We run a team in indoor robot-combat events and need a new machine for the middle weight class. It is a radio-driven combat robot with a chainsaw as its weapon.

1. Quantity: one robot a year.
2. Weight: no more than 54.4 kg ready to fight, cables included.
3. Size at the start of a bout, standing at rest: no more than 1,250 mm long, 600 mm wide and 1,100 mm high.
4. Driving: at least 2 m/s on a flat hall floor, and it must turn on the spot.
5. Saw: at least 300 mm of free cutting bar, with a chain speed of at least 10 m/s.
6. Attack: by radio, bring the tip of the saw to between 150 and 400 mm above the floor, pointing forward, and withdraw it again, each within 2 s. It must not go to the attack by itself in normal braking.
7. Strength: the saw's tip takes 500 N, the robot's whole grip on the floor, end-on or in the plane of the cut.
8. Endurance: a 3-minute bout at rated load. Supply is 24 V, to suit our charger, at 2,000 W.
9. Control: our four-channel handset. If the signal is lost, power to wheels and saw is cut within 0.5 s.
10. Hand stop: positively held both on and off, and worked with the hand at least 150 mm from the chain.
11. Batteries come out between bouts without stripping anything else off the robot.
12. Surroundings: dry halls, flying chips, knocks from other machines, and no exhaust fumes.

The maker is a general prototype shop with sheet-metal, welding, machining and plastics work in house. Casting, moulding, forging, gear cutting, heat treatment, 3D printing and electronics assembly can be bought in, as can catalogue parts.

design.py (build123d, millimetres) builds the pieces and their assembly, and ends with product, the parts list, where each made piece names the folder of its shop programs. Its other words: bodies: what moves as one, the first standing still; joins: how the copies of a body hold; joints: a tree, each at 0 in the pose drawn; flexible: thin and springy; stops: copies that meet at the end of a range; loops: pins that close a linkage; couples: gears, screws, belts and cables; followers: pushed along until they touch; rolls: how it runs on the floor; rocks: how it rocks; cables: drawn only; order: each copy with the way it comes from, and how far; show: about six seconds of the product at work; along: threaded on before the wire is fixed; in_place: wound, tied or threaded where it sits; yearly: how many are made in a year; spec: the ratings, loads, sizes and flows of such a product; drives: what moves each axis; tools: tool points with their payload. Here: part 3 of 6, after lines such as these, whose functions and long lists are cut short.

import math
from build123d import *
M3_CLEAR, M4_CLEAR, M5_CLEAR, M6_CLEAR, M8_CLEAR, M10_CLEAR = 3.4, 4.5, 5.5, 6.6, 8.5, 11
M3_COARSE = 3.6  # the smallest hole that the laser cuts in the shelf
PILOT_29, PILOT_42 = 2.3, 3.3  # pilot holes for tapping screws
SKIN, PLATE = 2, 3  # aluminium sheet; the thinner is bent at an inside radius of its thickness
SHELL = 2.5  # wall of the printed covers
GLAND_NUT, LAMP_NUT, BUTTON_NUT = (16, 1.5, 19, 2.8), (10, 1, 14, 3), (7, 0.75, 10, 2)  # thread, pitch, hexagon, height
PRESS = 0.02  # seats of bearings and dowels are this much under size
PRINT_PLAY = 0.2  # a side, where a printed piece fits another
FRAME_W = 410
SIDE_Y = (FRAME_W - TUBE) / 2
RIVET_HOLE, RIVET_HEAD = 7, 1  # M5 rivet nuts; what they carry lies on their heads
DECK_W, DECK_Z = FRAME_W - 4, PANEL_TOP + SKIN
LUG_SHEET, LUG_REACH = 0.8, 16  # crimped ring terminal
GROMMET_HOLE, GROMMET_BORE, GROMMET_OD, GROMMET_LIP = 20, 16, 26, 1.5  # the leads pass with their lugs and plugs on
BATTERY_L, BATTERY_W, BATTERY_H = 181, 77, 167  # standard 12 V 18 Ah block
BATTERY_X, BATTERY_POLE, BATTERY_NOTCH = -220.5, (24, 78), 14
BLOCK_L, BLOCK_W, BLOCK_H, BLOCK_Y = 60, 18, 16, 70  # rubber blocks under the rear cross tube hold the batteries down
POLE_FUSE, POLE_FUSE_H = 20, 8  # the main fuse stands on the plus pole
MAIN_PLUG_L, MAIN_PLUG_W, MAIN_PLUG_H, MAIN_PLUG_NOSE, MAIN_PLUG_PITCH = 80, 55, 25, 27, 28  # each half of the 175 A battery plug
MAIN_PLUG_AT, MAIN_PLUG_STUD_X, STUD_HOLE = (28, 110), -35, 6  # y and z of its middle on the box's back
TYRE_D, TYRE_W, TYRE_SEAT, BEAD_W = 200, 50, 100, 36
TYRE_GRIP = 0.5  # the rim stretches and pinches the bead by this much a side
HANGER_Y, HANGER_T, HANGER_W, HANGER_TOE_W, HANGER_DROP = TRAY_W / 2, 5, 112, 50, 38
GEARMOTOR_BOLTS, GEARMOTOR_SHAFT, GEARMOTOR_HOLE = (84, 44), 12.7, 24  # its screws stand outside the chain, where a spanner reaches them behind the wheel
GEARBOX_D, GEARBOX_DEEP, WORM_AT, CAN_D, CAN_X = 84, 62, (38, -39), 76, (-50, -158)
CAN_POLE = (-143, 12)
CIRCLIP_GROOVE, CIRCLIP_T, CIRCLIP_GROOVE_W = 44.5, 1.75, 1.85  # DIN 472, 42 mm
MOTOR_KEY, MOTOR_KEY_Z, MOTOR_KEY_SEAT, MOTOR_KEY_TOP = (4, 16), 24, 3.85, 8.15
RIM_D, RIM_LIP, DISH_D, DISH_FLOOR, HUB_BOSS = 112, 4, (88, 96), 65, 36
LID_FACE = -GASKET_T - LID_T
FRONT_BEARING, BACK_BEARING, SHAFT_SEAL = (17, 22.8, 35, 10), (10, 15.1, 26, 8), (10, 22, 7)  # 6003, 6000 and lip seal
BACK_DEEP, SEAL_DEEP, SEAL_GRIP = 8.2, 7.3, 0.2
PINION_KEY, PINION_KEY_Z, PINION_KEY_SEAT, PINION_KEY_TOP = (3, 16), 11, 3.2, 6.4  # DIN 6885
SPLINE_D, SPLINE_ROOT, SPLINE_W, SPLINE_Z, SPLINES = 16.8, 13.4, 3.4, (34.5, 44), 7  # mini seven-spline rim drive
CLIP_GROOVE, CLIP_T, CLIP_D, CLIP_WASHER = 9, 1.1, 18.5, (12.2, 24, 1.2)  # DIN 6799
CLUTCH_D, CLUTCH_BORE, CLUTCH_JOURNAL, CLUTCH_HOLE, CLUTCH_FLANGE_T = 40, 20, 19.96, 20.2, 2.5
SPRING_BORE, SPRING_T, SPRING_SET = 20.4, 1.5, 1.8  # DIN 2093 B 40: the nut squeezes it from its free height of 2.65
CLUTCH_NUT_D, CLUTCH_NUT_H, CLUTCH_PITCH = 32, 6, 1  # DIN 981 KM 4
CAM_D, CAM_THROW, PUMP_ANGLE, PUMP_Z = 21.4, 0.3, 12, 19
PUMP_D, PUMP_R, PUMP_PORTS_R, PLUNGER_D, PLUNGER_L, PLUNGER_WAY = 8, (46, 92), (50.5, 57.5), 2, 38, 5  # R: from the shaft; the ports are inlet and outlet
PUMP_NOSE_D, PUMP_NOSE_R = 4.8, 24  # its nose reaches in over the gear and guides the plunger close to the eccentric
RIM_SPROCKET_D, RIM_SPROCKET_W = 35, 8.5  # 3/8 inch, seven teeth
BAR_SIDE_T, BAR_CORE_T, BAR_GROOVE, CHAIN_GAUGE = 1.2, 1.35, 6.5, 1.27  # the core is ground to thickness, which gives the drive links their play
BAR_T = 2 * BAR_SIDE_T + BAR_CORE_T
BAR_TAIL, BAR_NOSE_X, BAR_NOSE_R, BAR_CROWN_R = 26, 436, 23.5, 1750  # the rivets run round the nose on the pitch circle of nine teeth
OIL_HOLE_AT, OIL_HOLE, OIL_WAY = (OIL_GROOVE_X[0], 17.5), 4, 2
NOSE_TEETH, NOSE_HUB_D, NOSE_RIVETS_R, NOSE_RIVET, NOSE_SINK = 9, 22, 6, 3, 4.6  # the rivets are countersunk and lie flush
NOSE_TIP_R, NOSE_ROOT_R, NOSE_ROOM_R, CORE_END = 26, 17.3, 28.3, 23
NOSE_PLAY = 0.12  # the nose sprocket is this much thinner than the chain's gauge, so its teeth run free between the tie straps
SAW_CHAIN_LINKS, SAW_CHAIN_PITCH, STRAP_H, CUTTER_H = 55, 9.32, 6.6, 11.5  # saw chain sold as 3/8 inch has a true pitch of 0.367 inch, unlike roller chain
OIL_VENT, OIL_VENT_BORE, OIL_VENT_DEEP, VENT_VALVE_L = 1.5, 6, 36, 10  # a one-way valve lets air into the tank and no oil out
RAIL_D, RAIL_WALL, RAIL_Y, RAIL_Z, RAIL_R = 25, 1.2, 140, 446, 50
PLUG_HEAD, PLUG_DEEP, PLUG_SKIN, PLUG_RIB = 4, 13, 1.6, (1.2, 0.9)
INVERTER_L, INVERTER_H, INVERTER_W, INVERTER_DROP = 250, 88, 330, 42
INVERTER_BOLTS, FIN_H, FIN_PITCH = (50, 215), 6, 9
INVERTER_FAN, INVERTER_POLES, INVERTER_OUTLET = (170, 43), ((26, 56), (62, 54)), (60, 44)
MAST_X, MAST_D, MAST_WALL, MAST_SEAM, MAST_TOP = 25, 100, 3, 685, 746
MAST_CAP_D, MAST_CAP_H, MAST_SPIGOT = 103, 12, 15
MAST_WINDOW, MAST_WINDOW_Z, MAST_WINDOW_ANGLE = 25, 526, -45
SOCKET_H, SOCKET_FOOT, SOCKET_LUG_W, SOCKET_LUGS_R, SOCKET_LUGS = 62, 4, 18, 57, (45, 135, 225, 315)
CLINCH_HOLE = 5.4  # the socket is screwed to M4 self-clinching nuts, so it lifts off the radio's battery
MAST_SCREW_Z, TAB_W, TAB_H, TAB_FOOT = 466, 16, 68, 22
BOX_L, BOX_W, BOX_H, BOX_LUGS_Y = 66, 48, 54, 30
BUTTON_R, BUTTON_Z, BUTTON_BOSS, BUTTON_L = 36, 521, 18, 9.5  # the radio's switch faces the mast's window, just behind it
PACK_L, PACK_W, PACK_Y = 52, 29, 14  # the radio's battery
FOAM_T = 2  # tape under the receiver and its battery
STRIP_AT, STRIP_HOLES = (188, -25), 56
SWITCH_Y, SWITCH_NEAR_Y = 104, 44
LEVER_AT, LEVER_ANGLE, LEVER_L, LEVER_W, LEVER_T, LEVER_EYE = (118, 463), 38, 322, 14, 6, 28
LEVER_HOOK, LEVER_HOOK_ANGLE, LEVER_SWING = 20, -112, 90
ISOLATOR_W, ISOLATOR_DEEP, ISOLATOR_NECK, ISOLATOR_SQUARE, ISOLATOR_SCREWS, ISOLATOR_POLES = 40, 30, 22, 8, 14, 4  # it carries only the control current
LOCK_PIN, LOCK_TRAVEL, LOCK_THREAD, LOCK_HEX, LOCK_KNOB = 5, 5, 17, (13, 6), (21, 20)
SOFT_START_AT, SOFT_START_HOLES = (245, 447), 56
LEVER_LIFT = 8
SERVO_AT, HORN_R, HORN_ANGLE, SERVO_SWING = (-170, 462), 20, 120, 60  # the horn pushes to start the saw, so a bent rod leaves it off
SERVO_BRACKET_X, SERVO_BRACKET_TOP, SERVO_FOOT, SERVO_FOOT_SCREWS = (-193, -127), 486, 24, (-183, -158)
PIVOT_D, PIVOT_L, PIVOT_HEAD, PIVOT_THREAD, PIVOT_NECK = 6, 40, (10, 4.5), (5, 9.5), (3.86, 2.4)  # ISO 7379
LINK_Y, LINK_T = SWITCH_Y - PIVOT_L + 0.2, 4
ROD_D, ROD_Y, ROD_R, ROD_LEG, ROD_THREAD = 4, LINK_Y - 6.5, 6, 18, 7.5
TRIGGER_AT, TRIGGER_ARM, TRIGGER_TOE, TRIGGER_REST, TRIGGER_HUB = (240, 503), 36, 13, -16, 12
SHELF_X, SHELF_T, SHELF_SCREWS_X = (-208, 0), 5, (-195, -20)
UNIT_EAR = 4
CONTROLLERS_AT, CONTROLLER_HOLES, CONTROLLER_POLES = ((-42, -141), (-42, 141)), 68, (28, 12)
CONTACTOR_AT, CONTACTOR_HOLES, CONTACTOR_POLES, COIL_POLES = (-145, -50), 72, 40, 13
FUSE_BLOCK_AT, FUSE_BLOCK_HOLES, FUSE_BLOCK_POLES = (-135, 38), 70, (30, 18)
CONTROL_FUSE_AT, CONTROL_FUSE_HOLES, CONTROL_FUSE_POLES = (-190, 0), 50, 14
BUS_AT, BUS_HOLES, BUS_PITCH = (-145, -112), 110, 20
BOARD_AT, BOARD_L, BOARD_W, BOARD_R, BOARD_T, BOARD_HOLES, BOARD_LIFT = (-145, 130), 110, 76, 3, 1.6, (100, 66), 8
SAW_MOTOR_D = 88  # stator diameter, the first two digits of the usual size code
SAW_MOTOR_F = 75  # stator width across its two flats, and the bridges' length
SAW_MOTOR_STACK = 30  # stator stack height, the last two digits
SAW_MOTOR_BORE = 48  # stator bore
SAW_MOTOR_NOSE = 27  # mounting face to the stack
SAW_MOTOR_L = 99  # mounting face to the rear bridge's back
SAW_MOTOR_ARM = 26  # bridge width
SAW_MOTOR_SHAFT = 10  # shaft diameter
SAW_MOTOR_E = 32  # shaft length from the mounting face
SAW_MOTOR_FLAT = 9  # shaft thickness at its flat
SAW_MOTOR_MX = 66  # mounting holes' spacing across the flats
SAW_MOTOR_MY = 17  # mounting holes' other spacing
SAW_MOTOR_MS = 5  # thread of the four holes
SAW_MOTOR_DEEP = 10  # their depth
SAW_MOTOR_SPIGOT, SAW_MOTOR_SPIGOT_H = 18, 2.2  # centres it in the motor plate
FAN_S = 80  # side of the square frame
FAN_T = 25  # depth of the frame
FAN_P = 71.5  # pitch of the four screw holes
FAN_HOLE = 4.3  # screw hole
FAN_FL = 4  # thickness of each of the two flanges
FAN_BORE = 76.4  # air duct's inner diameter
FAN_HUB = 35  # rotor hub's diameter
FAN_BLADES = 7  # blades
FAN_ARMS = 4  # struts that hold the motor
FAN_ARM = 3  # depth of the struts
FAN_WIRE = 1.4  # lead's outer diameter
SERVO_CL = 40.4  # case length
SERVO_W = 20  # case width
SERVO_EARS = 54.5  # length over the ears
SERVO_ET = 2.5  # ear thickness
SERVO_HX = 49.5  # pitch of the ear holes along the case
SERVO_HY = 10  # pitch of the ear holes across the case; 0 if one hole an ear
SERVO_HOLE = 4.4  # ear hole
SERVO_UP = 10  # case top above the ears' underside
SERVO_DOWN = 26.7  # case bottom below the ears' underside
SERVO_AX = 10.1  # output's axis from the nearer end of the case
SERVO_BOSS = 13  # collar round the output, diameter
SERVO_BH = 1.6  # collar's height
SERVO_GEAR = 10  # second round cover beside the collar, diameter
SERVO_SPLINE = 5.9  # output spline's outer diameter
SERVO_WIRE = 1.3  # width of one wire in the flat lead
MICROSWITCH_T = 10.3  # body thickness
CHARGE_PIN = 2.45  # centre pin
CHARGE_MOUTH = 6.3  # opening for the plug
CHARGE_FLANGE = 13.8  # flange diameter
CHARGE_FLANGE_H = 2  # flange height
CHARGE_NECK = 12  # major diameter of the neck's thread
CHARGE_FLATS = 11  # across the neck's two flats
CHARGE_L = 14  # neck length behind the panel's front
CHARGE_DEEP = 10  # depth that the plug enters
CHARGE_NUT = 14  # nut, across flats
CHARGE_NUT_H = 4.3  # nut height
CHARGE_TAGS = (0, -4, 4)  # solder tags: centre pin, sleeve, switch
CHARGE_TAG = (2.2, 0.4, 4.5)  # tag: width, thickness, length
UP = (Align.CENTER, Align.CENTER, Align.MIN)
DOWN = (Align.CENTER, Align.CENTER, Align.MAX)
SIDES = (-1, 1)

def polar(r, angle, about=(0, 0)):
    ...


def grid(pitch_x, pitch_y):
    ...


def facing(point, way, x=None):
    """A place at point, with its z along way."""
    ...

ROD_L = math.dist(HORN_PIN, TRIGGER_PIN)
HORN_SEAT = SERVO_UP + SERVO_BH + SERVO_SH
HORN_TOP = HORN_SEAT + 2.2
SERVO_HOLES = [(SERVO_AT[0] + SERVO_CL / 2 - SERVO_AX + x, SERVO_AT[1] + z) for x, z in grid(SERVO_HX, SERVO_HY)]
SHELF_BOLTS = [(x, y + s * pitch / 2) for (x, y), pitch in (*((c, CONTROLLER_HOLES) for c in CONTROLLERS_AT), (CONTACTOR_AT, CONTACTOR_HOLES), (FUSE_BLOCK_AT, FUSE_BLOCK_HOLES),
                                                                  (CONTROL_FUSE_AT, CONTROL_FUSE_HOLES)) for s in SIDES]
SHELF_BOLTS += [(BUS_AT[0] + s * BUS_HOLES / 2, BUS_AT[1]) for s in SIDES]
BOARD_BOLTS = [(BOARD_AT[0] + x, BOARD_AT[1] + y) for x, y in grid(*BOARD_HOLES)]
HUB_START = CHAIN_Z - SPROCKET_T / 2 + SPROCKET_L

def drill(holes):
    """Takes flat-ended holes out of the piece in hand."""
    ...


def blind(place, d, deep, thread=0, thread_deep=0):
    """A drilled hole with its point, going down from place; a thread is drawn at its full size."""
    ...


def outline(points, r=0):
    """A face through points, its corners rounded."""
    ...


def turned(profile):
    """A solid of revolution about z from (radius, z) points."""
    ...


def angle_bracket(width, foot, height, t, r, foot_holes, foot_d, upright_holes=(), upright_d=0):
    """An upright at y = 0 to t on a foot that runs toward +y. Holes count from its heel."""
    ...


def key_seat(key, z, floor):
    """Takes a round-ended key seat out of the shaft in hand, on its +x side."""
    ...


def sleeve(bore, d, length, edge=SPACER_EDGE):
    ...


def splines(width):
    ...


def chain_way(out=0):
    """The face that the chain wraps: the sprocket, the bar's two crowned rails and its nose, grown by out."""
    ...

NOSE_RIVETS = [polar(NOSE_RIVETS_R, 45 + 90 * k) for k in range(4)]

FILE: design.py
TRIGGER_L = SWITCH_Y - LINK_Y - 0.3


def make_trigger():
    with BuildPart() as trigger:
        with BuildSketch():
            SlotCenterPoint((0, -TRIGGER_ARM / 2), (0, 0), TRIGGER_HUB - 2)
            with Locations((0, -TRIGGER_ARM)):
                Circle(ROD_D / 2 + PRINT_PLAY, mode=Mode.SUBTRACT)
        extrude(amount=-LINK_T)
        Cylinder(TRIGGER_HUB / 2, TRIGGER_L, align=DOWN)
        with BuildSketch(Plane.XY.offset(-TRIGGER_L)):  # the toe presses the switch
            SlotCenterPoint((-TRIGGER_TOE / 2, 0), (-TRIGGER_TOE, 0), 5)
        extrude(amount=MICROSWITCH_T)
        Hole(PIVOT_D / 2 + PRINT_PLAY)
    return trigger.part


ROD_LINE = [(0, 0, -ROD_LEG), (0, 0, 0), (ROD_L, 0, 0), (ROD_L, 0, -ROD_LEG)]


def make_trigger_rod():
    with BuildPart() as rod:
        with BuildLine():
            FilletPolyline(*ROD_LINE, radius=ROD_R)
        with BuildSketch(Plane.XY.offset(-ROD_LEG)):
            Circle(ROD_D / 2)
        sweep()
    return rod.part


def make_servo_bracket():
    middle = sum(SERVO_BRACKET_X) / 2
    with BuildPart() as bracket:
        add(angle_bracket(SERVO_BRACKET_X[1] - SERVO_BRACKET_X[0], SERVO_FOOT, SERVO_BRACKET_TOP - DECK_Z, SKIN, SKIN, [(x - middle, SERVO_FOOT - 8) for x in SERVO_FOOT_SCREWS], M4_CLEAR,
                          [(x - middle, z - DECK_Z) for x, z in SERVO_HOLES], M4_CLEAR))
        with Locations((SERVO_AT[0] + SERVO_CL / 2 - SERVO_AX - middle, 0, SERVO_AT[1] - DECK_Z)):
            Box(SERVO_CL + 0.5, 3 * SKIN, SERVO_W + 0.5, mode=Mode.SUBTRACT)
    return bracket.part


MAST_BORE = MAST_D - 2 * MAST_WALL
MAST_PLUG = MAST_BORE - 3 * PRINT_PLAY  # a pipe's bore strays more than a print
MAST_FOOT = DECK_Z + SOCKET_FOOT
MAST_HOLES = [((0, -MAST_D / 2, MAST_SCREW_Z - MAST_FOOT), (0, 1, 0), M4_CLEAR, 8),
              ((*polar(MAST_D / 2, MAST_WINDOW_ANGLE), MAST_WINDOW_Z - MAST_FOOT), (*polar(-1, MAST_WINDOW_ANGLE), 0), MAST_WINDOW, 14)]  # a finger reaches the radio's switch


def make_mast_socket():
    with BuildPart() as socket:
        with BuildSketch():
            Circle(MAST_D / 2)
            for a in SOCKET_LUGS:
                with Locations(Rot(0, 0, a) * Pos(SOCKET_LUGS_R - 6, 0)):
                    SlotCenterToCenter(12, SOCKET_LUG_W)
        extrude(amount=SOCKET_FOOT)
        Cylinder(MAST_PLUG / 2, SOCKET_H, align=UP)
        chamfer(socket.edges().sort_by(Axis.Z)[-1], 1.5)
        Cylinder(MAST_PLUG / 2 - SHELL, SOCKET_H - 3, align=UP, mode=Mode.SUBTRACT)
        screw = facing((0, 1 - MAST_BORE / 2, MAST_SCREW_Z - DECK_Z), (0, 1, 0))
        with Locations(screw):
            Cylinder(5.5, 12, align=UP)
        with Locations(*[(0, s * BOX_LUGS_Y, SOCKET_H) for s in SIDES]):
            Cylinder(4, 6, align=DOWN)
            Cylinder(PILOT_29 / 2, 6, align=DOWN, mode=Mode.SUBTRACT)
        with Locations(screw):
            Cylinder(PILOT_42 / 2, 26, mode=Mode.SUBTRACT)
        with Locations(*[polar(SOCKET_LUGS_R, a) for a in SOCKET_LUGS]):
            Hole(M4_CLEAR / 2)
        drill([((22, 0, SOCKET_H), (0, 0, -1), 14, 4)])  # the radio's leads
    return socket.part


BUTTON = facing((*polar(BUTTON_R, MAST_WINDOW_ANGLE), BUTTON_Z - DECK_Z - SOCKET_H), (*polar(1, MAST_WINDOW_ANGLE), 0))


def make_radio_box():
    with BuildPart() as box:
        Box(BOX_L, BOX_W, BOX_H, align=UP)
        fillet(box.edges().filter_by(Axis.Z), 4)
        chamfer(box.edges().group_by(Axis.Z)[-1], 1)
        with BuildSketch():
            SlotCenterToCenter(2 * BOX_LUGS_Y, 10, rotation=90)
        extrude(amount=3)
        with BuildSketch():
            RectangleRounded(BOX_L - 2 * SHELL, BOX_W - 2 * SHELL, 4 - SHELL)
        extrude(amount=BOX_H - SHELL, mode=Mode.SUBTRACT)
        with Locations(*[(0, s * BOX_LUGS_Y) for s in SIDES]):
            Hole(M3_CLEAR / 2)
        with Locations(BUTTON):  # a flat seat for the switch, across the corner
            Cylinder(BUTTON_BOSS / 2, 10, align=DOWN)
            Cylinder(BUTTON_BOSS / 2 - SHELL, 10, align=UP, mode=Mode.SUBTRACT)
            Cylinder(BUTTON_NUT[0] / 2 + PRINT_PLAY, SHELL, align=DOWN, mode=Mode.SUBTRACT)
        with Locations(BUTTON * Pos(0, 0, -SHELL)):
            Cylinder(BUTTON_BOSS / 2 - SHELL, 10, align=DOWN, mode=Mode.SUBTRACT)
        drill([((0, 0, BOX_H), (0, 0, -1), LAMP_NUT[0] + 2 * PRINT_PLAY, 4), ((-16, 0, BOX_H), (0, 0, -1), 4, 4)])  # lamp and aerial
    return box.part


def make_mast_tube():
    with BuildPart() as tube:
        Cylinder(MAST_D / 2, MAST_SEAM - MAST_FOOT, align=UP)
        Hole(MAST_BORE / 2)
        drill(MAST_HOLES)
    return tube.part


def make_mast_head():
    top, inside = MAST_TOP - MAST_SEAM - SHELL, MAST_PLUG / 2 - SHELL
    with BuildPart() as head:
        add(turned([(inside, -MAST_SPIGOT), (MAST_PLUG / 2 - 1, -MAST_SPIGOT), (MAST_PLUG / 2, 1 - MAST_SPIGOT), (MAST_PLUG / 2, 0), (MAST_D / 2 - 1, 0), (MAST_D / 2, 1),
                    (MAST_D / 2, top - 0.5), (MAST_D / 2 - 0.5, top), (MAST_BORE / 2, top), (MAST_BORE / 2, 6), (inside, 3)]))
        with Locations((0, 0, top - 10)):  # the aerial wire is tied to this bar
            Box(MAST_BORE + 2, 8, 4)
        with Locations((-16, 0)):
            Hole(1.5)
    return head.part


def make_mast_cap():
    with BuildPart() as cap:
        Cylinder(MAST_CAP_D / 2, MAST_CAP_H, align=DOWN)
        fillet(cap.edges().sort_by(Axis.Z)[-1], 2)
        with Locations((0, 0, -SHELL)):
            Cylinder(MAST_D / 2 + PRINT_PLAY, MAST_CAP_H, align=DOWN, mode=Mode.SUBTRACT)
    return cap.part


def make_mast_tab():
    return angle_bracket(TAB_W, TAB_FOOT, TAB_H, SKIN, SKIN, [(0, TAB_FOOT - 8)], M4_CLEAR, [(0, MAST_SCREW_Z - DECK_Z)], M4_CLEAR)


# ---------------------------------------------------------------- shelf

MOTOR_POLE_Y = HANGER_Y - SKIN + WORM_AT[1]

def make_shelf():
    with BuildPart() as shelf:
        with BuildSketch():
            with Locations((sum(SHELF_X) / 2, 0)):
                RectangleRounded(SHELF_X[1] - SHELF_X[0], FRAME_W - 2, 8)
            with Locations(*[(x, s * SIDE_Y) for s in SIDES for x in SHELF_SCREWS_X]):
                Circle(M5_CLEAR / 2, mode=Mode.SUBTRACT)
            with Locations(*SHELF_BOLTS):
                Circle(M4_CLEAR / 2, mode=Mode.SUBTRACT)
            with Locations(*BOARD_BOLTS):
                Circle(M3_COARSE / 2, mode=Mode.SUBTRACT)
        extrude(amount=-SHELF_T)
    return shelf.part


def make_failsafe_board():
    with BuildPart() as board:
        with BuildSketch():
            RectangleRounded(BOARD_L, BOARD_W, BOARD_R)
            with Locations(*grid(*BOARD_HOLES)):
                Circle(1.6, mode=Mode.SUBTRACT)
        extrude(amount=BOARD_T)
    return board.part


# ---------------------------------------------------------------- bought: fasteners and machine elements

HEX_AF = {3: 5.5, 4: 7, 5: 8, 6: 10, 8: 13}
CAP_HEAD = {3: (5.5, 2.5), 4: (7, 3), 5: (8.5, 4), 6: (10, 5), 8: (13, 6), 10: (16, 8)}  # diameter, key
BUTTON_HEAD = {3: (5.7, 2), 4: (7.6, 2.5), 5: (9.5, 3), 6: (10.5, 4)}
LOCK_NUT = {3: (2.4, 4), 4: (3.2, 5), 5: (4.7, 6.2), 6: (5.2, 7), 8: (6.8, 9.2)}  # thread, height


def make_cap_screw(d, length):
    with BuildPart() as screw:
        Cylinder(CAP_HEAD[d][0] / 2, d, align=UP)
        chamfer(screw.edges().sort_by(Axis.Z)[-1], 0.08 * d)
        Cylinder(d / 2, length, align=DOWN)
        with BuildSketch(Plane.XY.offset(d)):
            RegularPolygon(CAP_HEAD[d][1] / 2, 6, major_radius=False)
        extrude(amount=-0.55 * d, mode=Mode.SUBTRACT)
    return screw.part


def make_button_screw(d, length):
    r, high = BUTTON_HEAD[d][0] / 2, 0.55 * d
    with BuildPart() as screw:
        with BuildSketch(Plane.XZ):
            with BuildLine():
                Polyline((0.42 * r, high), (0, high), (0, -length), (d / 2, -length), (d / 2, 0), (r, 0), (r, 0.15 * high))
                RadiusArc((r, 0.15 * high), (0.42 * r, high), -1.3 * r)
            make_face()
        revolve(axis=Axis.Z)
        with BuildSketch(Plane.XY.offset(high)):
            RegularPolygon(BUTTON_HEAD[d][1] / 2, 6, major_radius=False)
        extrude(amount=-0.6 * high, mode=Mode.SUBTRACT)
    return screw.part


def make_hex_screw(d, length):
    with BuildPart() as screw:
        with BuildSketch():
            RegularPolygon(HEX_AF[d] / 2, 6, major_radius=False)
        extrude(amount=2 * d / 3)
        Cylinder(d / 2, length, align=DOWN)
    return screw.part


def make_tapping_screw(d, length):
    with BuildPart() as screw:
        add(turned([(0, -length), (0.1 * d, -length), (d / 2, 0.8 * d - length), (d / 2, 0), (0.95 * d, 0), (0.95 * d, 0.45 * d), (0.6 * d, 0.8 * d), (0, 0.8 * d)]))
        with Locations((0, 0, 0.8 * d)):
            Box(d, 0.2 * d, d, mode=Mode.SUBTRACT)
            Box(0.2 * d, d, d, mode=Mode.SUBTRACT)
    return screw.part


def make_shoulder_screw():
    (head, high), (d, length), (neck, neck_l) = PIVOT_HEAD, PIVOT_THREAD, PIVOT_NECK
    with BuildPart() as screw:
        add(turned([(0, -length), (d / 2 - 0.5, -length), (d / 2, 0.5 - length), (d / 2, -neck_l), (neck / 2, -neck_l), (neck / 2, 0), (PIVOT_D / 2, 0), (PIVOT_D / 2, PIVOT_L),
                    (head / 2, PIVOT_L), (head / 2, PIVOT_L + high - 0.4), (head / 2 - 0.4, PIVOT_L + high), (0, PIVOT_L + high)]))
        with BuildSketch(Plane.XY.offset(PIVOT_L + high)):
            RegularPolygon(1.5, 6, major_radius=False)
        extrude(amount=-2.4, mode=Mode.SUBTRACT)
    return screw.part


def make_panel_nut(d, pitch, hexagon, high):
    with BuildPart() as nut:
        with BuildSketch():
            RegularPolygon(hexagon / 2, 6, major_radius=False)
            Circle(d / 2, mode=Mode.SUBTRACT)
        extrude(amount=high)
    return nut.part


def make_lock_nut(d):
    with BuildPart() as nut:
        with BuildSketch():
            RegularPolygon(HEX_AF[d] / 2, 6, major_radius=False)
        extrude(amount=LOCK_NUT[d][0])
        Cylinder(0.46 * HEX_AF[d], LOCK_NUT[d][1], align=UP)
        Hole(d / 2)
    return nut.part


def make_rod(d, length):
    with BuildPart() as rod:
        Cylinder(d / 2, length, align=DOWN)
        chamfer(rod.edges().filter_by(GeomType.CIRCLE), 0.08 * d)
    return rod.part


def make_rivet_nut():
    return turned([(2.5, -12), (3.1, -12), (3.5, -11.6), (3.5, 0), (5, 0), (5, RIVET_HEAD), (2.8, RIVET_HEAD), (2.8, -6.5), (2.5, -6.5)])


def make_clinch_nut():
    return turned([(2, -0.9), (CLINCH_HOLE / 2, -0.9), (CLINCH_HOLE / 2, 0), (4, 0), (4, 2), (2, 2)])


def make_clinch_stud(length):
    with BuildPart() as stud:
        Cylinder(STUD_HOLE / 2, length, align=UP)
        chamfer(stud.edges().sort_by(Axis.Z)[-1], 0.5)
    return stud.part


def make_rivet():
    """As set: both heads fill their countersinks."""
    shank, head = NOSE_RIVET / 2, NOSE_SINK / 2
    return turned([(0, 0), (head, 0), (shank, shank - head), (shank, head - shank - BAR_T), (head, -BAR_T), (0, -BAR_T)])


def make_dowel(d, length):
    with BuildPart() as dowel:
        Cylinder(d / 2, length, align=UP)
        chamfer(dowel.edges().filter_by(GeomType.CIRCLE), 0.5)
    return dowel.part


def make_key(key):
    with BuildPart() as bar:
        with BuildSketch(Plane.YZ):
            SlotOverall(key[1], key[0], rotation=90)
        extrude(amount=key[0])
    return bar.part


def make_inner_ring(bearing):
    return sleeve(bearing[0], bearing[1], bearing[3], 0)


def make_outer_ring(bearing):
    bore, ring, d, width = bearing
    seal = d / 2 - (ring - bore) / 2
    return turned([(ring / 2 + 0.1, 0.3), (seal, 0.3), (seal, 0), (d / 2 - 0.3, 0), (d / 2, 0.3), (d / 2, width - 0.3), (d / 2 - 0.3, width), (seal, width), (seal, width - 0.3), (ring / 2 + 0.1, width - 0.3)])


def make_circlip():
    with BuildPart() as clip:
        with BuildSketch():
            Circle(CIRCLIP_GROOVE / 2)
            with Locations((-0.8, 0)):
                Circle(CIRCLIP_GROOVE / 2 - 3.4, mode=Mode.SUBTRACT)
            with Locations((-CIRCLIP_GROOVE / 2, 0)):
                Rectangle(14, 10, mode=Mode.SUBTRACT)
        extrude(amount=-CIRCLIP_T)
    return clip.part


def make_e_clip():
    with BuildPart() as clip:
        with BuildSketch():
            Circle(CLIP_D / 2)
            Circle(CLIP_GROOVE / 2, mode=Mode.SUBTRACT)
            Rectangle(CLIP_D, 0.85 * CLIP_GROOVE, align=(Align.MIN, Align.CENTER), mode=Mode.SUBTRACT)
        extrude(amount=CLIP_T)
    return clip.part


def make_shaft_seal():
    bore, d, width = SHAFT_SEAL[0], SHAFT_SEAL[1] + SEAL_GRIP, SHAFT_SEAL[2]
    return turned([(bore / 2, 0), (bore / 2 + 1.2, 0), (bore / 2 + 1.8, 1.5 - width), (d / 2 - 1.2, 1.5 - width), (d / 2 - 1.2, 0), (d / 2, 0), (d / 2, -width), (bore / 2 + 0.6, -width)])


def make_grommet():
    a, b, c = GROMMET_BORE / 2, GROMMET_HOLE / 2, GROMMET_OD / 2
    return turned([(a, GROMMET_LIP), (c - 1, GROMMET_LIP), (c, 0), (b, 0), (b, -SKIN), (c, -SKIN), (c - 1, -SKIN - GROMMET_LIP), (a, -SKIN - GROMMET_LIP)])


def make_gland():
    with BuildPart() as gland:
        add(turned([(0, -8), (8, -8), (8, 0), (7.6, 0), (7.6, 5.5), (10.5, 5.5), (10.5, 19), (7.6, 25), (0, 25)]))
        with BuildSketch():
            RegularPolygon(9.5, 6, major_radius=False)
        extrude(amount=3.5)
        Hole(4)
    return gland.part


def make_tube_plug():
    """Its ribs are drawn as they sit, bent back in the tube."""
    stem = RAIL_D / 2 - RAIL_WALL - PLUG_RIB[0]
    with BuildPart() as plug:
        Cylinder(RAIL_D / 2, PLUG_HEAD, align=UP)
        fillet(plug.edges().sort_by(Axis.Z)[-1], 0.4 * PLUG_HEAD)
        Cylinder(stem, PLUG_DEEP, align=DOWN)
        with Locations(*[(0, 0, -PLUG_DEEP * k / 4.6) for k in range(1, 5)]):
            Cylinder(stem + PLUG_RIB[0], PLUG_RIB[1], align=UP)
        Cylinder(stem - PLUG_SKIN, PLUG_DEEP, align=DOWN, mode=Mode.SUBTRACT)
    return plug.part


def make_battery_block():
    with BuildPart() as block:
        Box(BLOCK_W, BLOCK_L, BLOCK_H, align=UP)
        fillet(block.edges().filter_by(Axis.Z), 2)
    return block.part


def make_disc_spring():
    """As it sits, squeezed by three quarters of its travel."""
    return turned([(CLUTCH_D / 2, 0), (CLUTCH_D / 2, SPRING_T), (SPRING_BORE / 2, SPRING_SET), (SPRING_BORE / 2, SPRING_SET - SPRING_T)])


def make_clutch_nut():
    with BuildPart() as nut:
        Cylinder(CLUTCH_NUT_D / 2, CLUTCH_NUT_H, align=UP)
        chamfer(nut.edges().sort_by(Axis.Z)[-1], 1.5)
        with PolarLocations(CLUTCH_NUT_D / 2, 4):
            Box(4, 4, CLUTCH_NUT_H, align=UP, mode=Mode.SUBTRACT)
        Hole(CLUTCH_BORE / 2)
    return nut.part


def make_pump_body():
    with BuildPart() as body:
        with Locations((0, 0, PUMP_R[0])):
            Cylinder(PUMP_D / 2, PUMP_R[1] - PUMP_R[0], align=UP)
        chamfer(body.edges().filter_by(GeomType.CIRCLE), 0.3)
        with Locations((0, 0, PUMP_NOSE_R)):
            Cylinder(PUMP_NOSE_D / 2, PUMP_R[0] - PUMP_NOSE_R, align=UP)
        chamfer(body.edges().sort_by(Axis.Z)[0], 0.3)
        Cylinder(PLUNGER_D / 2 + 0.02, PUMP_PORTS_R[1] + OIL_WAY, align=UP, mode=Mode.SUBTRACT)
        drill([((s * PUMP_D / 2, 0, r), (-s, 0, 0), OIL_WAY, PUMP_D / 2) for s, r in zip(SIDES, PUMP_PORTS_R)])
        blind(Pos(0, 0, PUMP_R[1]), 4.2, 10)  # for the puller
    return body.part


def make_pump_plunger():
    with BuildPart() as plunger:
        with Locations((0, 0, CAM_D / 2 - CAM_THROW)):
            Cylinder(PLUNGER_D / 2, PLUNGER_L, align=UP)
        chamfer(plunger.edges().sort_by(Axis.Z)[0], 0.3)
    return plunger.part


def make_vent_valve():
    r = OIL_VENT_BORE / 2 + 0.05
    return turned([(0.5, 0), (1.2, 0), (r - 0.6, VENT_VALVE_L / 2), (r, VENT_VALVE_L / 2 + 0.5), (r, VENT_VALVE_L), (r - 1, VENT_VALVE_L), (r - 1.4, VENT_VALVE_L / 2)])


def make_lock_body():
    with BuildPart() as body:
        Cylinder(LAMP_NUT[0] / 2, LOCK_THREAD, align=DOWN)
        chamfer(body.edges().sort_by(Axis.Z)[0], 0.6)
        with BuildSketch():
            RegularPolygon(LOCK_HEX[0] / 2, 6, major_radius=False)
        extrude(amount=LOCK_HEX[1])
        Hole(LOCK_PIN / 2 + 0.03)
    return body.part


def make_lock_pin():
    low, r, high, tip = LOCK_HEX[1], LOCK_KNOB[0] / 2, LOCK_KNOB[1], -LOCK_THREAD - LOCK_TRAVEL
    with BuildPart() as pin:
        with BuildSketch(Plane.XZ):
            with BuildLine():
                Polyline((0, low + high), (0, tip), (LOCK_PIN / 2 - 0.4, tip), (LOCK_PIN / 2, tip + 0.4), (LOCK_PIN / 2, low), (0.6 * r, low))
                RadiusArc((0.6 * r, low), (r, low + 0.65 * high), 1.5 * r)
                RadiusArc((r, low + 0.65 * high), (0, low + high), -1.1 * r)
            make_face()
        revolve(axis=Axis.Z)
    return pin.part


def make_tyre():
    seat, lip, crown, bead, wide = TYRE_SEAT / 2 - TYRE_GRIP, RIM_D / 2 + 0.5, TYRE_D / 2, BEAD_W / 2 + TYRE_GRIP, TYRE_W / 2
    with BuildPart() as tyre:
        with BuildSketch(Plane.XZ):
            with BuildLine():
                Polyline((lip, bead), (seat, bead), (seat, -bead), (lip, -bead))
                for s in SIDES:
                    ThreePointArc((lip, s * bead), (crown - 26, s * wide), (crown - 6, s * (wide - 8)))
                ThreePointArc((crown - 6, wide - 8), (crown, 0), (crown - 6, 8 - wide))
            make_face()
            with Locations((crown, 4), (crown, -4), (crown - 2.5, 11.5), (crown - 2.5, -11.5)):  # ribbed tread
                Rectangle(5.5, 2, mode=Mode.SUBTRACT)
        revolve(axis=Axis.Z)
    return tyre.part


# ---------------------------------------------------------------- bought: drives

def make_gearbox(hand):
    """Right-angle gearbox, its mounting face on z = 0; hand is 1 on the right side."""
    worm = Plane.YZ.offset(hand * CAN_X[0])
    with BuildPart() as box:
        Cylinder(GEARBOX_D / 2, GEARBOX_DEEP, align=DOWN)
        fillet(box.edges().sort_by(Axis.Z)[0], 8)
        with BuildSketch():
            RectangleRounded(GEARMOTOR_BOLTS[0] + 15, GEARMOTOR_BOLTS[1] + 15, 7.5)
        extrude(amount=-20)
        with BuildSketch(worm):
            with Locations(WORM_AT):
                Circle(20)
        extrude(amount=hand * 94)
        with BuildSketch(worm):
            with Locations(WORM_AT):
                Circle(CAN_D / 2)
        extrude(amount=hand * 4)
        with Locations(*grid(*GEARMOTOR_BOLTS)):
            Cylinder(3, 16, align=DOWN, mode=Mode.SUBTRACT)
        Cylinder(GEARMOTOR_SHAFT / 2 + 0.05, 45, align=DOWN, mode=Mode.SUBTRACT)
    return box.part


def make_motor_can():
    length = CAN_X[0] - CAN_X[1]
    with BuildPart() as can:
        Cylinder(CAN_D / 2, length, align=UP)
        fillet(can.edges().sort_by(Axis.Z)[-1], 6)
        with Locations((0, 0, length)):
            Cylinder(12, 4, align=UP)
        with Locations(*[facing((s * CAN_POLE[1], CAN_D / 2 - 5, CAN_X[0] - CAN_POLE[0]), (0, 1, 0)) for s in SIDES]):
            Cylinder(5, 7, align=UP)
            Cylinder(2.5, 14, align=UP)
    return can.part


def make_gearmotor_shaft():
    with BuildPart() as shaft:
        add(turned([(0, -44.8 - SKIN), (GEARMOTOR_SHAFT / 2, -44.8 - SKIN), (GEARMOTOR_SHAFT / 2, HUB_START), (GEARMOTOR_SHAFT / 2 - 0.6, HUB_START + 0.6), (0, HUB_START + 0.6)]))
        key_seat(MOTOR_KEY, MOTOR_KEY_Z, MOTOR_KEY_SEAT)
    return shaft.part


def make_rim_sprocket():
    with BuildPart() as sprocket:
        Cylinder(RIM_SPROCKET_D / 2, RIM_SPROCKET_W)
        with PolarLocations(RIM_SPROCKET_D / 2, SPLINES, 180 / SPLINES):  # pockets for the drive links
            Cylinder(6, 2, mode=Mode.SUBTRACT)
        with BuildSketch():
            Circle(SPLINE_D / 2 + 0.1)
            add(splines(SPLINE_W - 0.2), mode=Mode.SUBTRACT)
        extrude(amount=RIM_SPROCKET_W, both=True, mode=Mode.SUBTRACT)
    return sprocket.part


def make_nose_sprocket():
    with BuildPart() as star:
        with BuildSketch():
            Polygon(*[polar(r, k * 360 / NOSE_TEETH + a) for k in range(NOSE_TEETH) for r, a in ((NOSE_ROOT_R, -12), (NOSE_TIP_R, -2), (NOSE_TIP_R, 2), (NOSE_ROOT_R, 12))], align=None)
            Circle(NOSE_HUB_D / 2 + 0.03, mode=Mode.SUBTRACT)
        extrude(amount=(CHAIN_GAUGE - NOSE_PLAY) / 2, both=True)
    return star.part


def make_nose_hub():
    with BuildPart() as hub:
        Cylinder(NOSE_HUB_D / 2, BAR_CORE_T)
        with Locations(*NOSE_RIVETS):
            Hole(NOSE_RIVET / 2 + 0.05)
    return hub.part


def make_saw_chain():
    """Drive links in the groove, tie straps on the rails, and a cutter on every second strap, left and right in turn."""
    line = chain_way(STRAP_H / 2).wire()
    tip = line.param_at_point((BAR_NOSE_X + BAR_NOSE_R + STRAP_H / 2, 0, 0))  # a tie strap lies over the nose sprocket's first tooth
    sense = -math.copysign(1, line.tangent_at(tip).Y)
    pins = [line.position_at((tip + sense * (k - 0.5) / (2 * SAW_CHAIN_LINKS)) % 1) for k in range(2 * SAW_CHAIN_LINKS)]
    links = [Pos((p + q) / 2) * Rot(0, 0, math.degrees(math.atan2(q.Y - p.Y, q.X - p.X))) for p, q in zip(pins, pins[1:] + pins[:1])]
    gauge, strap, top = CHAIN_GAUGE / 2, 1.3, CUTTER_H - STRAP_H / 2
    with BuildPart() as chain:
        with BuildSketch():
            with Locations(*links[1::2]):
                SlotCenterToCenter(SAW_CHAIN_PITCH, STRAP_H - 1.6)
                Polygon((-6, 0), (-1.5, -8.2), (1.5, -8.2), (6, 0), align=None)
        extrude(amount=gauge, both=True)
        for s, cutters in ((1, links[:-2:8]), (-1, links[4:-2:8])):
            with BuildSketch(Plane.XY.offset(s * gauge)):
                with Locations(*links[::2]):
                    SlotCenterToCenter(SAW_CHAIN_PITCH, STRAP_H)
                with Locations(*cutters):
                    Polygon((-7, 1), (7.5, 1), (7, top - 1.6), (4.6, top - 0.7), (3.4, 2.8), (-0.6, 3), (-1, top - 2), (0.6, top), (-6.6, top - 0.9), align=None)
                add(chain_way(0.03), mode=Mode.SUBTRACT)
            extrude(amount=s * strap)
        with BuildSketch():  # the cutters' top plates, bevelled to an edge
            with Locations(*links[:-2:4]):
                Polygon((-6.6, top - 2), (-1, top - 1.3), (0.6, top), (-6.6, top - 0.9), align=None)
        extrude(amount=gauge + strap + 0.8, both=True)
        with Locations(*pins):
            Cylinder(1.6, 2 * (gauge + strap) + 1)
    return chain.part


def make_servo_horn():
    with BuildPart() as horn:
        with BuildSketch(Plane.XY.offset(HORN_TOP)):
            SlotCenterPoint((HORN_R / 2, 0), (HORN_R, 0), 9)
            Circle(7)
            with Locations((HORN_R, 0)):
                Circle(ROD_D / 2 + 0.1, mode=Mode.SUBTRACT)
        extrude(amount=-LINK_T)
        with Locations((0, 0, HORN_TOP)):
            Cylinder(5, HORN_TOP - SERVO_UP - SERVO_BH - 0.5, align=DOWN)
        Cylinder(SERVO_SPLINE / 2, HORN_SEAT, align=UP, mode=Mode.SUBTRACT)
        Hole(M3_CLEAR / 2)
    return horn.part


# ---------------------------------------------------------------- bought: electrics

def studs(points, z, d=6, high=12):
    """Terminal studs with their nuts, on the piece in hand."""
    for p in points:
        add(Solid.make_cylinder(d / 2, high, Plane(origin=(*p, z))))
        add(Solid.make_cylinder(0.85 * d, 0.5 * high, Plane(origin=(*p, z))))


def unit_base(length, width, high, holes, turn=90):
    """A moulded body on a foot with two screw holes."""
    with BuildPart() as unit:
        Box(length, width, high, align=UP)
        fillet(unit.edges().filter_by(Axis.Z), 3)
        with BuildSketch():
            SlotCenterToCenter(holes, 12, rotation=turn)
            with Locations(*[polar(s * holes / 2, turn) for s in SIDES]):
                Circle(M4_CLEAR / 2, mode=Mode.SUBTRACT)
        extrude(amount=UNIT_EAR)
    return unit.part


def make_battery():
    with BuildPart() as battery:
        Box(BATTERY_W, BATTERY_L, BATTERY_H, align=UP)
        fillet(battery.edges().filter_by(Axis.Z) + battery.edges().group_by(Axis.Z)[-1], 3)
        with Locations(*[(BATTERY_POLE[0] + 5, s * (BATTERY_POLE[1] + 5), BATTERY_H) for s in SIDES]):
            Box(34, 34, BATTERY_NOTCH, align=DOWN, mode=Mode.SUBTRACT)
        studs([(BATTERY_POLE[0], s * BATTERY_POLE[1]) for s in SIDES], BATTERY_H - BATTERY_NOTCH, high=BATTERY_NOTCH)
    return battery.part


def make_battery_plug():
    """One of two like halves, whose noses lap over each other."""
    with BuildPart() as plug:
        with BuildSketch(Plane.YZ.offset(MAIN_PLUG_NOSE / 2)):
            RectangleRounded(MAIN_PLUG_W, MAIN_PLUG_H, 3)
        extrude(amount=-MAIN_PLUG_L)
        Box(MAIN_PLUG_NOSE, MAIN_PLUG_W, MAIN_PLUG_H, align=UP, mode=Mode.SUBTRACT)
        for s, mode in zip(SIDES, (Mode.SUBTRACT, Mode.ADD)):
            with Locations(facing((s * MAIN_PLUG_NOSE / 4, 0, -s * 1.6), (0, 1, 0))):
                Cylinder(2, MAIN_PLUG_PITCH, mode=mode)
        drill([((MAIN_PLUG_NOSE / 2 - MAIN_PLUG_L, s * MAIN_PLUG_PITCH / 2, 0), (1, 0, 0), 13, 5) for s in SIDES])
        with Locations(*[(MAIN_PLUG_STUD_X, s * MAIN_PLUG_PITCH / 2) for s in SIDES]):
            Hole(M6_CLEAR / 2)
    return plug.part


def make_speed_controller():
    with BuildPart() as controller:
        add(unit_base(70, 54, 18, CONTROLLER_HOLES))
        studs(grid(2 * CONTROLLER_POLES[0], 2 * CONTROLLER_POLES[1]), 18, 4, 8)
        with Locations((0, 0, 18)):
            with GridLocations(12, 7, 3, 4):  # transistors under the fan
                Box(10, 2, 16, align=UP)
            with GridLocations(34, 34, 2, 2):
                Cylinder(2.5, 18, align=UP)
        with Locations((0, 0, 36)):
            Box(40, 40, 10, align=UP)
        with BuildSketch(Plane.XY.offset(46)):
            Circle(19)
            Circle(10, mode=Mode.SUBTRACT)
            with PolarLocations(14, 7):
                Rectangle(12, 3, rotation=30, mode=Mode.SUBTRACT)
        extrude(amount=-10, mode=Mode.SUBTRACT)
    return controller.part


def make_main_fuse():
    with BuildPart() as fuse:
        Box(POLE_FUSE, POLE_FUSE, POLE_FUSE_H, align=UP)
        fillet(fuse.edges().filter_by(Axis.Z), 3)
        studs([(0, 0)], POLE_FUSE_H, high=10)
        Cylinder(3, BATTERY_NOTCH / 2, align=UP, mode=Mode.SUBTRACT)
    return fuse.part


def make_contactor():
    with BuildPart() as contactor:
        add(unit_base(2 * CONTACTOR_POLES + 20, 28, 14, CONTACTOR_HOLES))
        Cylinder(28, 56, align=UP)
        fillet(contactor.edges().sort_by(Axis.Z)[-1], 4)
        studs([(s * CONTACTOR_POLES, 0) for s in SIDES], 14, 8)
        studs([(s * COIL_POLES, 0) for s in SIDES], 56, 3, 6)
    return contactor.part


def make_fuse_block():
    with BuildPart() as block:
        add(unit_base(80, 56, 16, FUSE_BLOCK_HOLES))
        with Locations(*[(0, k * FUSE_BLOCK_POLES[1], 16) for k in (-1, 0, 1)]):
            Box(30, 9, 20, align=UP)
        studs([(FUSE_BLOCK_POLES[0], 0), *[(-FUSE_BLOCK_POLES[0], k * FUSE_BLOCK_POLES[1]) for k in (-1, 0, 1)]], 16)
    return block.part


def make_control_fuse():
    with BuildPart() as holder:
        add(unit_base(14, 38, 14, CONTROL_FUSE_HOLES))
        with Locations((0, 0, 14)):
            Box(5, 19, 12, align=UP)
        studs([(0, s * CONTROL_FUSE_POLES) for s in SIDES], 14, 4, 8)
    return holder.part


def make_soft_start():
    return unit_base(44, 28, 18, SOFT_START_HOLES, 0)


def make_charge_socket_body():
    with BuildPart() as body:
        Cylinder(CHARGE_NECK / 2, CHARGE_L, align=DOWN)
        Box(CHARGE_NECK, CHARGE_FLATS, 2 * CHARGE_L, mode=Mode.INTERSECT)  # two flats keep it from turning
        Cylinder(CHARGE_FLANGE / 2, CHARGE_FLANGE_H, align=UP)
        chamfer(body.edges().group_by(Axis.Z)[-1], 0.5)
        with Locations((0, 0, CHARGE_FLANGE_H)):
            Cylinder(CHARGE_MOUTH / 2, CHARGE_DEEP, align=DOWN, mode=Mode.SUBTRACT)
    return body.part


def make_charge_socket_contacts():
    wide, thick, long = CHARGE_TAG
    with BuildPart() as metal:
        with Locations((0, 0, CHARGE_FLANGE_H - CHARGE_DEEP)):
            Cylinder(CHARGE_PIN / 2, CHARGE_DEEP - 1, align=UP)
        fillet(metal.edges().group_by(Axis.Z)[-1], 0.3 * CHARGE_PIN)
        for y in CHARGE_TAGS:
            with Locations((0, y, -CHARGE_L)):
                Box(wide, thick, long, align=DOWN)
            with Locations(Location((0, y, -CHARGE_L - 0.65 * long), (90, 0, 0))):
                Cylinder(0.28 * wide, 2, mode=Mode.SUBTRACT)  # wire eye
    return metal.part


def make_charge_socket_nut():
    with BuildPart() as nut:
        with BuildSketch(Plane.XY.offset(-SKIN)):
            RegularPolygon(CHARGE_NUT / 2, 6, major_radius=False, rotation=30)
            Circle(CHARGE_NECK / 2 + 0.02, mode=Mode.SUBTRACT)
        extrude(amount=-CHARGE_NUT_H)
    return nut.part


def make_bus_bar():
    with BuildPart() as bar:
        add(unit_base(96, 22, 14, BUS_HOLES, 0))
        studs([(k * BUS_PITCH, 0) for k in range(-2, 3)], 14)
    return bar.part


def make_terminal_strip():
    with BuildPart() as strip:
        add(unit_base(22, 44, 12, STRIP_HOLES))
        studs([(0, k * 11) for k in (-1.5, -0.5, 0.5, 1.5)], 12, 3.5, 5)
    return strip.part


def make_ring_terminal():
    with BuildPart() as terminal:
        with BuildSketch():
            Circle(4)
            Rectangle(LUG_REACH, 3, align=(Align.MIN, Align.CENTER))
            Circle(2.15, mode=Mode.SUBTRACT)
        extrude(amount=LUG_SHEET)
        with Locations(facing((LUG_REACH, 0, 2), (1, 0, 0))):
            Cylinder(1.9, 8, align=DOWN)
    return terminal.part


def stop_lug(start, end):
    """A sector round the isolator's shaft."""
    return outline([(0, 0), *[polar(16, start + (end - start) * k / 6) for k in range(7)]])


def make_isolator_case():
    with BuildPart() as case:
        Box(ISOLATOR_W, ISOLATOR_W, ISOLATOR_DEEP, align=UP)
        fillet(case.edges().filter_by(Axis.Z), 4)
        Cylinder(ISOLATOR_NECK / 2, LEVER_LIFT - 0.5, align=DOWN)
        with Locations(*[facing((s * ISOLATOR_POLES, -ISOLATOR_W / 2, ISOLATOR_DEEP / 2), (0, -1, 0)) for s in SIDES]):
            Cylinder(1.5, 6, align=UP)
        with Locations(*[(s * ISOLATOR_SCREWS, -s * ISOLATOR_SCREWS) for s in SIDES]):
            Cylinder(2, 12, align=UP, mode=Mode.SUBTRACT)
        Cylinder(6.05, 44, mode=Mode.SUBTRACT)
        with BuildSketch(Plane.XY.offset(11.9)):  # the cam's room sets its two stops
            add(stop_lug(LEVER_ANGLE - 15, LEVER_ANGLE + LEVER_SWING + 15))
        extrude(amount=8.2, mode=Mode.SUBTRACT)
    return case.part


def make_isolator_shaft():
    with BuildPart() as shaft:
        with Locations((0, 0, -LEVER_LIFT)):
            Cylinder(6, LEVER_LIFT + 21.8, align=UP)
            Box(ISOLATOR_SQUARE, ISOLATOR_SQUARE, LEVER_T - 0.3, align=DOWN)
        with BuildSketch(Plane.XY.offset(12)):
            add(stop_lug(-15, 15))
            Circle(15, mode=Mode.INTERSECT)
        extrude(amount=8)
        with Locations((0, 0, -LEVER_LIFT - LEVER_T)):
            Cylinder(2, 14, align=UP, mode=Mode.SUBTRACT)
    return shaft.part


def make_receiver():
    with BuildPart() as receiver:
        Box(42, 30, 16, align=UP)
        fillet(receiver.edges().filter_by(Axis.Z), 2)
        with Locations((15, 0, 16)):
            Box(8, 18, 4, align=UP)  # its row of servo sockets
    return receiver.part


def make_foam_pad():
    with BuildPart() as pad:
        Box(40, 17, FOAM_T, align=UP)
    return pad.part


def make_radio_battery():
    with BuildPart() as pack:
        Box(PACK_L, PACK_W, PACK_W, align=UP)
        fillet(pack.edges().filter_by(Axis.X), 6)
    return pack.part


def make_radio_switch():
    with BuildPart() as switch:
        add(turned([(0, -SHELL - 14), (5, -SHELL - 14), (5, -SHELL), (BUTTON_NUT[0] / 2, -SHELL), (BUTTON_NUT[0] / 2, 4), (3, 4), (3, BUTTON_L), (0, BUTTON_L)]))
        fillet(switch.edges().sort_by(Axis.Z)[-1], 1)
    return switch.part


def make_lamp():
    with BuildPart() as lamp:
        add(turned([(0, -16), (5, -16), (5, 0), (7, 0), (7, 3), (4.5, 4), (4.5, 18), (0, 18)]))
        with Locations((0, 0, 18)):
            Sphere(4.5)
    return lamp.part


INVERTER_CORE = (INVERTER_L - 2 * FIN_H, INVERTER_H - 2)
FAN_HOLES = [(INVERTER_FAN[0] + x, INVERTER_FAN[1] + y) for x, y in grid(FAN_P, FAN_P)]


def make_inverter_case():
    length, high = INVERTER_CORE
    with BuildPart() as case:
        with BuildSketch():
            with Locations((INVERTER_L / 2, high / 2)):
                RectangleRounded(length, high, 3)
                with GridLocations(0, FIN_PITCH, 1, 9):
                    Rectangle(INVERTER_L, 2.5)
                with Locations((0, high / 2)):
                    with GridLocations(2 * FIN_PITCH, 0, 13, 1):
                        Rectangle(2.5, 2 * (INVERTER_H - high))
                RectangleRounded(length - 4, high - 4, 1, mode=Mode.SUBTRACT)
            with Locations(*[(x, 7) for x in INVERTER_BOLTS]):
                Rectangle(14, 12)
        extrude(amount=INVERTER_W / 2, both=True)
        drill([((x, 0, s * RAIL_Y), (0, 1, 0), 5, 12) for x in INVERTER_BOLTS for s in SIDES])
    return case.part


def make_inverter_ends():
    length, high = INVERTER_CORE
    with BuildPart() as ends:
        for s in SIDES:
            with BuildSketch(Plane.XY.offset(s * INVERTER_W / 2)):
                with Locations((INVERTER_L / 2, high / 2)):
                    RectangleRounded(length, high, 3)
                with Locations(INVERTER_FAN):
                    if s < 0:
                        Circle(FAN_BORE / 2 - 1, mode=Mode.SUBTRACT)
                        with Locations(*grid(FAN_P, FAN_P)):
                            Circle(2, mode=Mode.SUBTRACT)
                    else:
                        with GridLocations(10, 0, 9, 1):
                            SlotOverall(56, 4, rotation=90, mode=Mode.SUBTRACT)
            extrude(amount=s * PLATE)
        with Locations((*INVERTER_OUTLET, INVERTER_W / 2 + PLATE)):
            Box(40, 34, 3, align=UP)
    return ends.part


def make_inverter_board():
    with BuildPart() as board:
        with Locations((INVERTER_L / 2, 16, 0)):
            Box(INVERTER_CORE[0] - 4, 1.6, INVERTER_W - 10)
        with Locations(*[(165, 37, z) for z in (-90, -30, 30)]):  # transformers
            Box(44, 42, 42)
        with Locations(*[facing((x, 16, z), (0, 1, 0)) for x in (60, 90) for z in (-120, -90, -60, 70, 110)]):  # capacitors
            Cylinder(11, 42, align=UP)
    return board.part


def make_inverter_pole():
    with BuildPart() as pole:
        Box(26, 26, 10, align=DOWN)
        fillet(pole.edges().filter_by(Axis.Z), 5)
        Cylinder(8, 18, align=DOWN)
        Cylinder(4, 24, align=DOWN)
    return pole.part


def make_fan_guard():
    with BuildPart() as guard:
        with BuildSketch():
            for r in (36, 28):
                Circle(r + 0.7)
                Circle(r - 0.7, mode=Mode.SUBTRACT)
            Circle(17)
            for a in (45, -45):
                Rectangle(FAN_P * math.sqrt(2), 2.4, rotation=a)
            with Locations(*grid(FAN_P, FAN_P)):
                Circle(4.2)
                Circle(M4_CLEAR / 2, mode=Mode.SUBTRACT)
        extrude(amount=2)
    return guard.part


def make_inverter_outlet():
    """The box over the output terminals, with its cord grip."""
    with BuildPart() as outlet:
        Box(36, 30, 20, align=UP)
        fillet(outlet.edges().filter_by(Axis.Z), 3)
        with Locations(facing((-18, 0, 10), (-1, 0, 0))):
            Cone(8, 6, 10, align=UP)
    return outlet.part

def make_saw_motor_bridges():
    low = -SAW_MOTOR_NOSE - SAW_MOTOR_STACK
    with BuildPart() as bridges:
        with Locations((0, 0, -2.5), (0, 0, 2.5 - SAW_MOTOR_L)):
            Box(SAW_MOTOR_F, SAW_MOTOR_ARM, 5)
        for x in (4.5 - SAW_MOTOR_F / 2, SAW_MOTOR_F / 2 - 4.5):
            with Locations((x, 0, -SAW_MOTOR_NOSE / 2)):
                Box(9, SAW_MOTOR_ARM, SAW_MOTOR_NOSE)  # legs down to the stack
            with Locations((x, 0, (low - SAW_MOTOR_L) / 2)):
                Box(9, SAW_MOTOR_ARM, SAW_MOTOR_L + low)
            with Locations((x, 0, -SAW_MOTOR_L - 1.5)):
                Cylinder(3.5, 3)  # heads of the long screws
        fillet(bridges.edges().filter_by(Axis.Z).group_by(SortBy.LENGTH)[-1], 1)
        with Locations((0, 0, -4), (0, 0, -SAW_MOTOR_L - 2)):
            Cylinder(SAW_MOTOR_D * 0.15, 8)  # bearing seats
        with Locations((0, 0, 2.5 - SAW_MOTOR_L)):
            Box(16, SAW_MOTOR_D * 0.9, 5)
        with Locations((0, SAW_MOTOR_D * 0.32, 12 - SAW_MOTOR_L), (0, -SAW_MOTOR_D * 0.32, 12 - SAW_MOTOR_L)):
            Box(11, SAW_MOTOR_D * 0.26, 14)  # brush holders
        with Locations((0, SAW_MOTOR_D * 0.46, 12 - SAW_MOTOR_L), (0, -SAW_MOTOR_D * 0.46, 12 - SAW_MOTOR_L)):
            Box(7, SAW_MOTOR_D * 0.04, 9)  # their caps
        Cylinder((SAW_MOTOR_SPIGOT - PRESS) / 2, SAW_MOTOR_SPIGOT_H, align=UP)
        chamfer(bridges.edges().sort_by(Axis.Z)[-1], 0.4)
        with GridLocations(SAW_MOTOR_MX, SAW_MOTOR_MY, 2, 2):
            Cylinder(SAW_MOTOR_MS / 2, 2 * SAW_MOTOR_DEEP, mode=Mode.SUBTRACT)
        Cylinder(SAW_MOTOR_SHAFT / 2 + 0.1, 3 * SAW_MOTOR_L, mode=Mode.SUBTRACT)
    return bridges.part


def make_saw_motor_coils():
    with BuildPart() as coils:
        with BuildSketch(Plane.XY.offset(-SAW_MOTOR_NOSE - SAW_MOTOR_STACK - 0.2 * SAW_MOTOR_D)):
            Circle(SAW_MOTOR_D * 0.42)
            Circle(SAW_MOTOR_BORE / 2 + 2, mode=Mode.SUBTRACT)
            Rectangle(SAW_MOTOR_D, SAW_MOTOR_ARM + 2, mode=Mode.SUBTRACT)  # room for the legs
        extrude(amount=SAW_MOTOR_STACK + 0.4 * SAW_MOTOR_D)
        fillet(coils.edges().group_by(Axis.Z)[0] + coils.edges().group_by(Axis.Z)[-1], 1.5)
        with Locations((0, 0, -SAW_MOTOR_NOSE - SAW_MOTOR_STACK / 2)):
            Box(SAW_MOTOR_D * 0.4, SAW_MOTOR_D, SAW_MOTOR_STACK, mode=Mode.SUBTRACT)  # the poles go through
    return coils.part


def make_saw_motor_stator():
    with BuildPart() as stator:
        with BuildSketch(Plane.XY.offset(-SAW_MOTOR_NOSE)):
            Circle(SAW_MOTOR_D / 2)
            Rectangle(SAW_MOTOR_F, SAW_MOTOR_D, mode=Mode.INTERSECT)
            Circle(SAW_MOTOR_BORE / 2, mode=Mode.SUBTRACT)
        extrude(amount=-SAW_MOTOR_STACK)
        add(make_saw_motor_coils(), mode=Mode.SUBTRACT)
    return stator.part


def make_saw_motor_rotor():
    with BuildPart() as rotor:
        with Locations((0, 0, (SAW_MOTOR_E - SAW_MOTOR_L - 20) / 2)):
            Cylinder(SAW_MOTOR_SHAFT / 2, SAW_MOTOR_E + SAW_MOTOR_L + 20)
        with Locations((0, SAW_MOTOR_FLAT, SAW_MOTOR_E - 7)):
            Box(SAW_MOTOR_SHAFT, SAW_MOTOR_SHAFT, 14, mode=Mode.SUBTRACT)  # flat
        key_seat(PINION_KEY, PINION_KEY_Z - LID_FACE, PINION_KEY_SEAT)
        with Locations((0, 0, -SAW_MOTOR_NOSE - SAW_MOTOR_STACK / 2)):
            Cylinder(SAW_MOTOR_BORE / 2 - 0.5, SAW_MOTOR_STACK)
            Cylinder(SAW_MOTOR_BORE * 0.42, SAW_MOTOR_STACK + 0.26 * SAW_MOTOR_D)  # winding heads
        with Locations((0, 0, 14 - SAW_MOTOR_L)):
            Cylinder(SAW_MOTOR_D * 0.17, 16)  # commutator
            with PolarLocations(SAW_MOTOR_D * 0.17, 24):
                Box(1.5, 0.6, 16, mode=Mode.SUBTRACT)
        with Locations((0, 0, -SAW_MOTOR_L - 13)):
            Cylinder(SAW_MOTOR_SHAFT, 11)
            with PolarLocations(SAW_MOTOR_D * 0.24, 9):
                Box(SAW_MOTOR_D * 0.36, 1.5, 10)  # fan
        with Locations((0, 0, -SAW_MOTOR_L - 8.5)):
            Cylinder(SAW_MOTOR_D * 0.42, 1.5)
    return rotor.part


def make_fan_frame():
    with BuildPart() as frame:
        with BuildSketch(Plane.XY, Plane.XY.offset(FAN_T - FAN_FL)):
            RectangleRounded(FAN_S, FAN_S, (FAN_S - FAN_P) * 0.42)
        extrude(amount=FAN_FL)
        with Locations((0, 0, FAN_T / 2)):
            Cylinder(FAN_S / 2 - 0.2, FAN_T)
            Cylinder(FAN_BORE / 2, FAN_T, mode=Mode.SUBTRACT)
        with Locations((0, 0, FAN_ARM / 2)):
            Cylinder(FAN_HUB / 2, FAN_ARM)  # motor's base, with the circuit board inside
        reach = (FAN_BORE + 1 - FAN_HUB) / 2 + 1
        for k in range(FAN_ARMS):
            with Locations(Location((0, 0, 0), (0, 0, 360 / FAN_ARMS * k - 90)) * Location((FAN_HUB / 2 - 1 + reach / 2, 0, FAN_ARM / 2))):
                Box(reach, 2 * FAN_WIRE + 1.4, FAN_ARM)
        with Locations(*[(x, y, FAN_T / 2) for x in (-FAN_P / 2, FAN_P / 2) for y in (-FAN_P / 2, FAN_P / 2)]):
            Cylinder(FAN_HOLE / 2, FAN_T, mode=Mode.SUBTRACT)
        with Locations((0, -FAN_HUB / 2 + 1 - FAN_S / 2, FAN_WIRE / 2)):
            Box(2 * FAN_WIRE + 0.1, FAN_S, FAN_WIRE + 0.1, mode=Mode.SUBTRACT)  # the leads' channel, out through the flange
    return frame.part


def make_fan_rotor():
    low, high = FAN_ARM + 0.4, FAN_T - 0.5
    tall, tip = high - low - 0.8, FAN_BORE / 2 - 0.012 * FAN_S - 0.1
    with BuildPart() as blade:
        for r, lean in ((FAN_HUB / 2 - 0.6, 48), (tip + 2, 28)):
            c, s = math.cos(math.radians(lean)), math.sin(math.radians(lean))
            half = tall / s / 2 * 0.94
            with BuildSketch(Plane((r, 0, (low + high) / 2), (0, c, s), (1, 0, 0))):
                with BuildLine():
                    ThreePointArc((-half, 0), (0, half * 0.14 + 0.5 + FAN_S / 150), (half, 0))
                    ThreePointArc((half, 0), (0, half * 0.14), (-half, 0))
                make_face()
        loft()
        with Locations((0, 0, (low + high) / 2)):
            Cylinder(tip, high - low, mode=Mode.INTERSECT)
    with BuildPart() as rotor:
        with Locations((0, 0, (low + high) / 2)):
            Cylinder(FAN_HUB / 2, high - low)
        fillet(rotor.edges().group_by(Axis.Z)[-1], FAN_HUB * 0.04)
        for k in range(FAN_BLADES):
            add(blade.part.rotate(Axis.Z, 360 / FAN_BLADES * k))
    return rotor.part


def make_servo_case():
    mid = SERVO_AX - SERVO_CL / 2
    with BuildPart() as case:
        with Locations((mid, 0, (SERVO_UP - SERVO_DOWN) / 2)):
            Box(SERVO_CL, SERVO_W, SERVO_UP + SERVO_DOWN)
        fillet(case.edges().filter_by(Axis.Z), SERVO_W * 0.05)
        for z in (SERVO_UP - 0.28 * (SERVO_UP + SERVO_DOWN) * 0.5, 0.25 * SERVO_UP - 0.75 * SERVO_DOWN):  # seams between lid, middle and floor
            with BuildSketch(Plane.XY.offset(z)):
                with Locations((mid, 0)):
                    Rectangle(SERVO_CL + 1, SERVO_W + 1)
                    Rectangle(SERVO_CL - 0.5, SERVO_W - 0.5, mode=Mode.SUBTRACT)
            extrude(amount=0.25, mode=Mode.SUBTRACT)
        with BuildSketch():
            with Locations((mid, 0)):
                RectangleRounded(SERVO_EARS, SERVO_W, SERVO_W * 0.08)
                with Locations(*[(x, y) for x in (-SERVO_HX / 2, SERVO_HX / 2) for y in (-SERVO_HY / 2, SERVO_HY / 2)]):
                    Circle(SERVO_HOLE / 2, mode=Mode.SUBTRACT)
        extrude(amount=SERVO_ET)
        with Locations((0, 0, SERVO_UP + SERVO_BH / 2)):
            Cylinder(SERVO_BOSS / 2, SERVO_BH)
        with Locations((-SERVO_BOSS / 2 - SERVO_GEAR * 0.15, 0, SERVO_UP + SERVO_BH / 2)):
            Cylinder(SERVO_GEAR / 2, SERVO_BH)
        with Locations((0, 0, SERVO_UP + SERVO_BH)):
            Hole(SERVO_SPLINE / 2 + 0.2, 2)
        with Locations((SERVO_AX, 0, 4 - SERVO_DOWN)):
            Box(3, 3 * SERVO_WIRE + 0.6, SERVO_WIRE + 0.6, mode=Mode.SUBTRACT)  # where the lead comes out
    return case.part
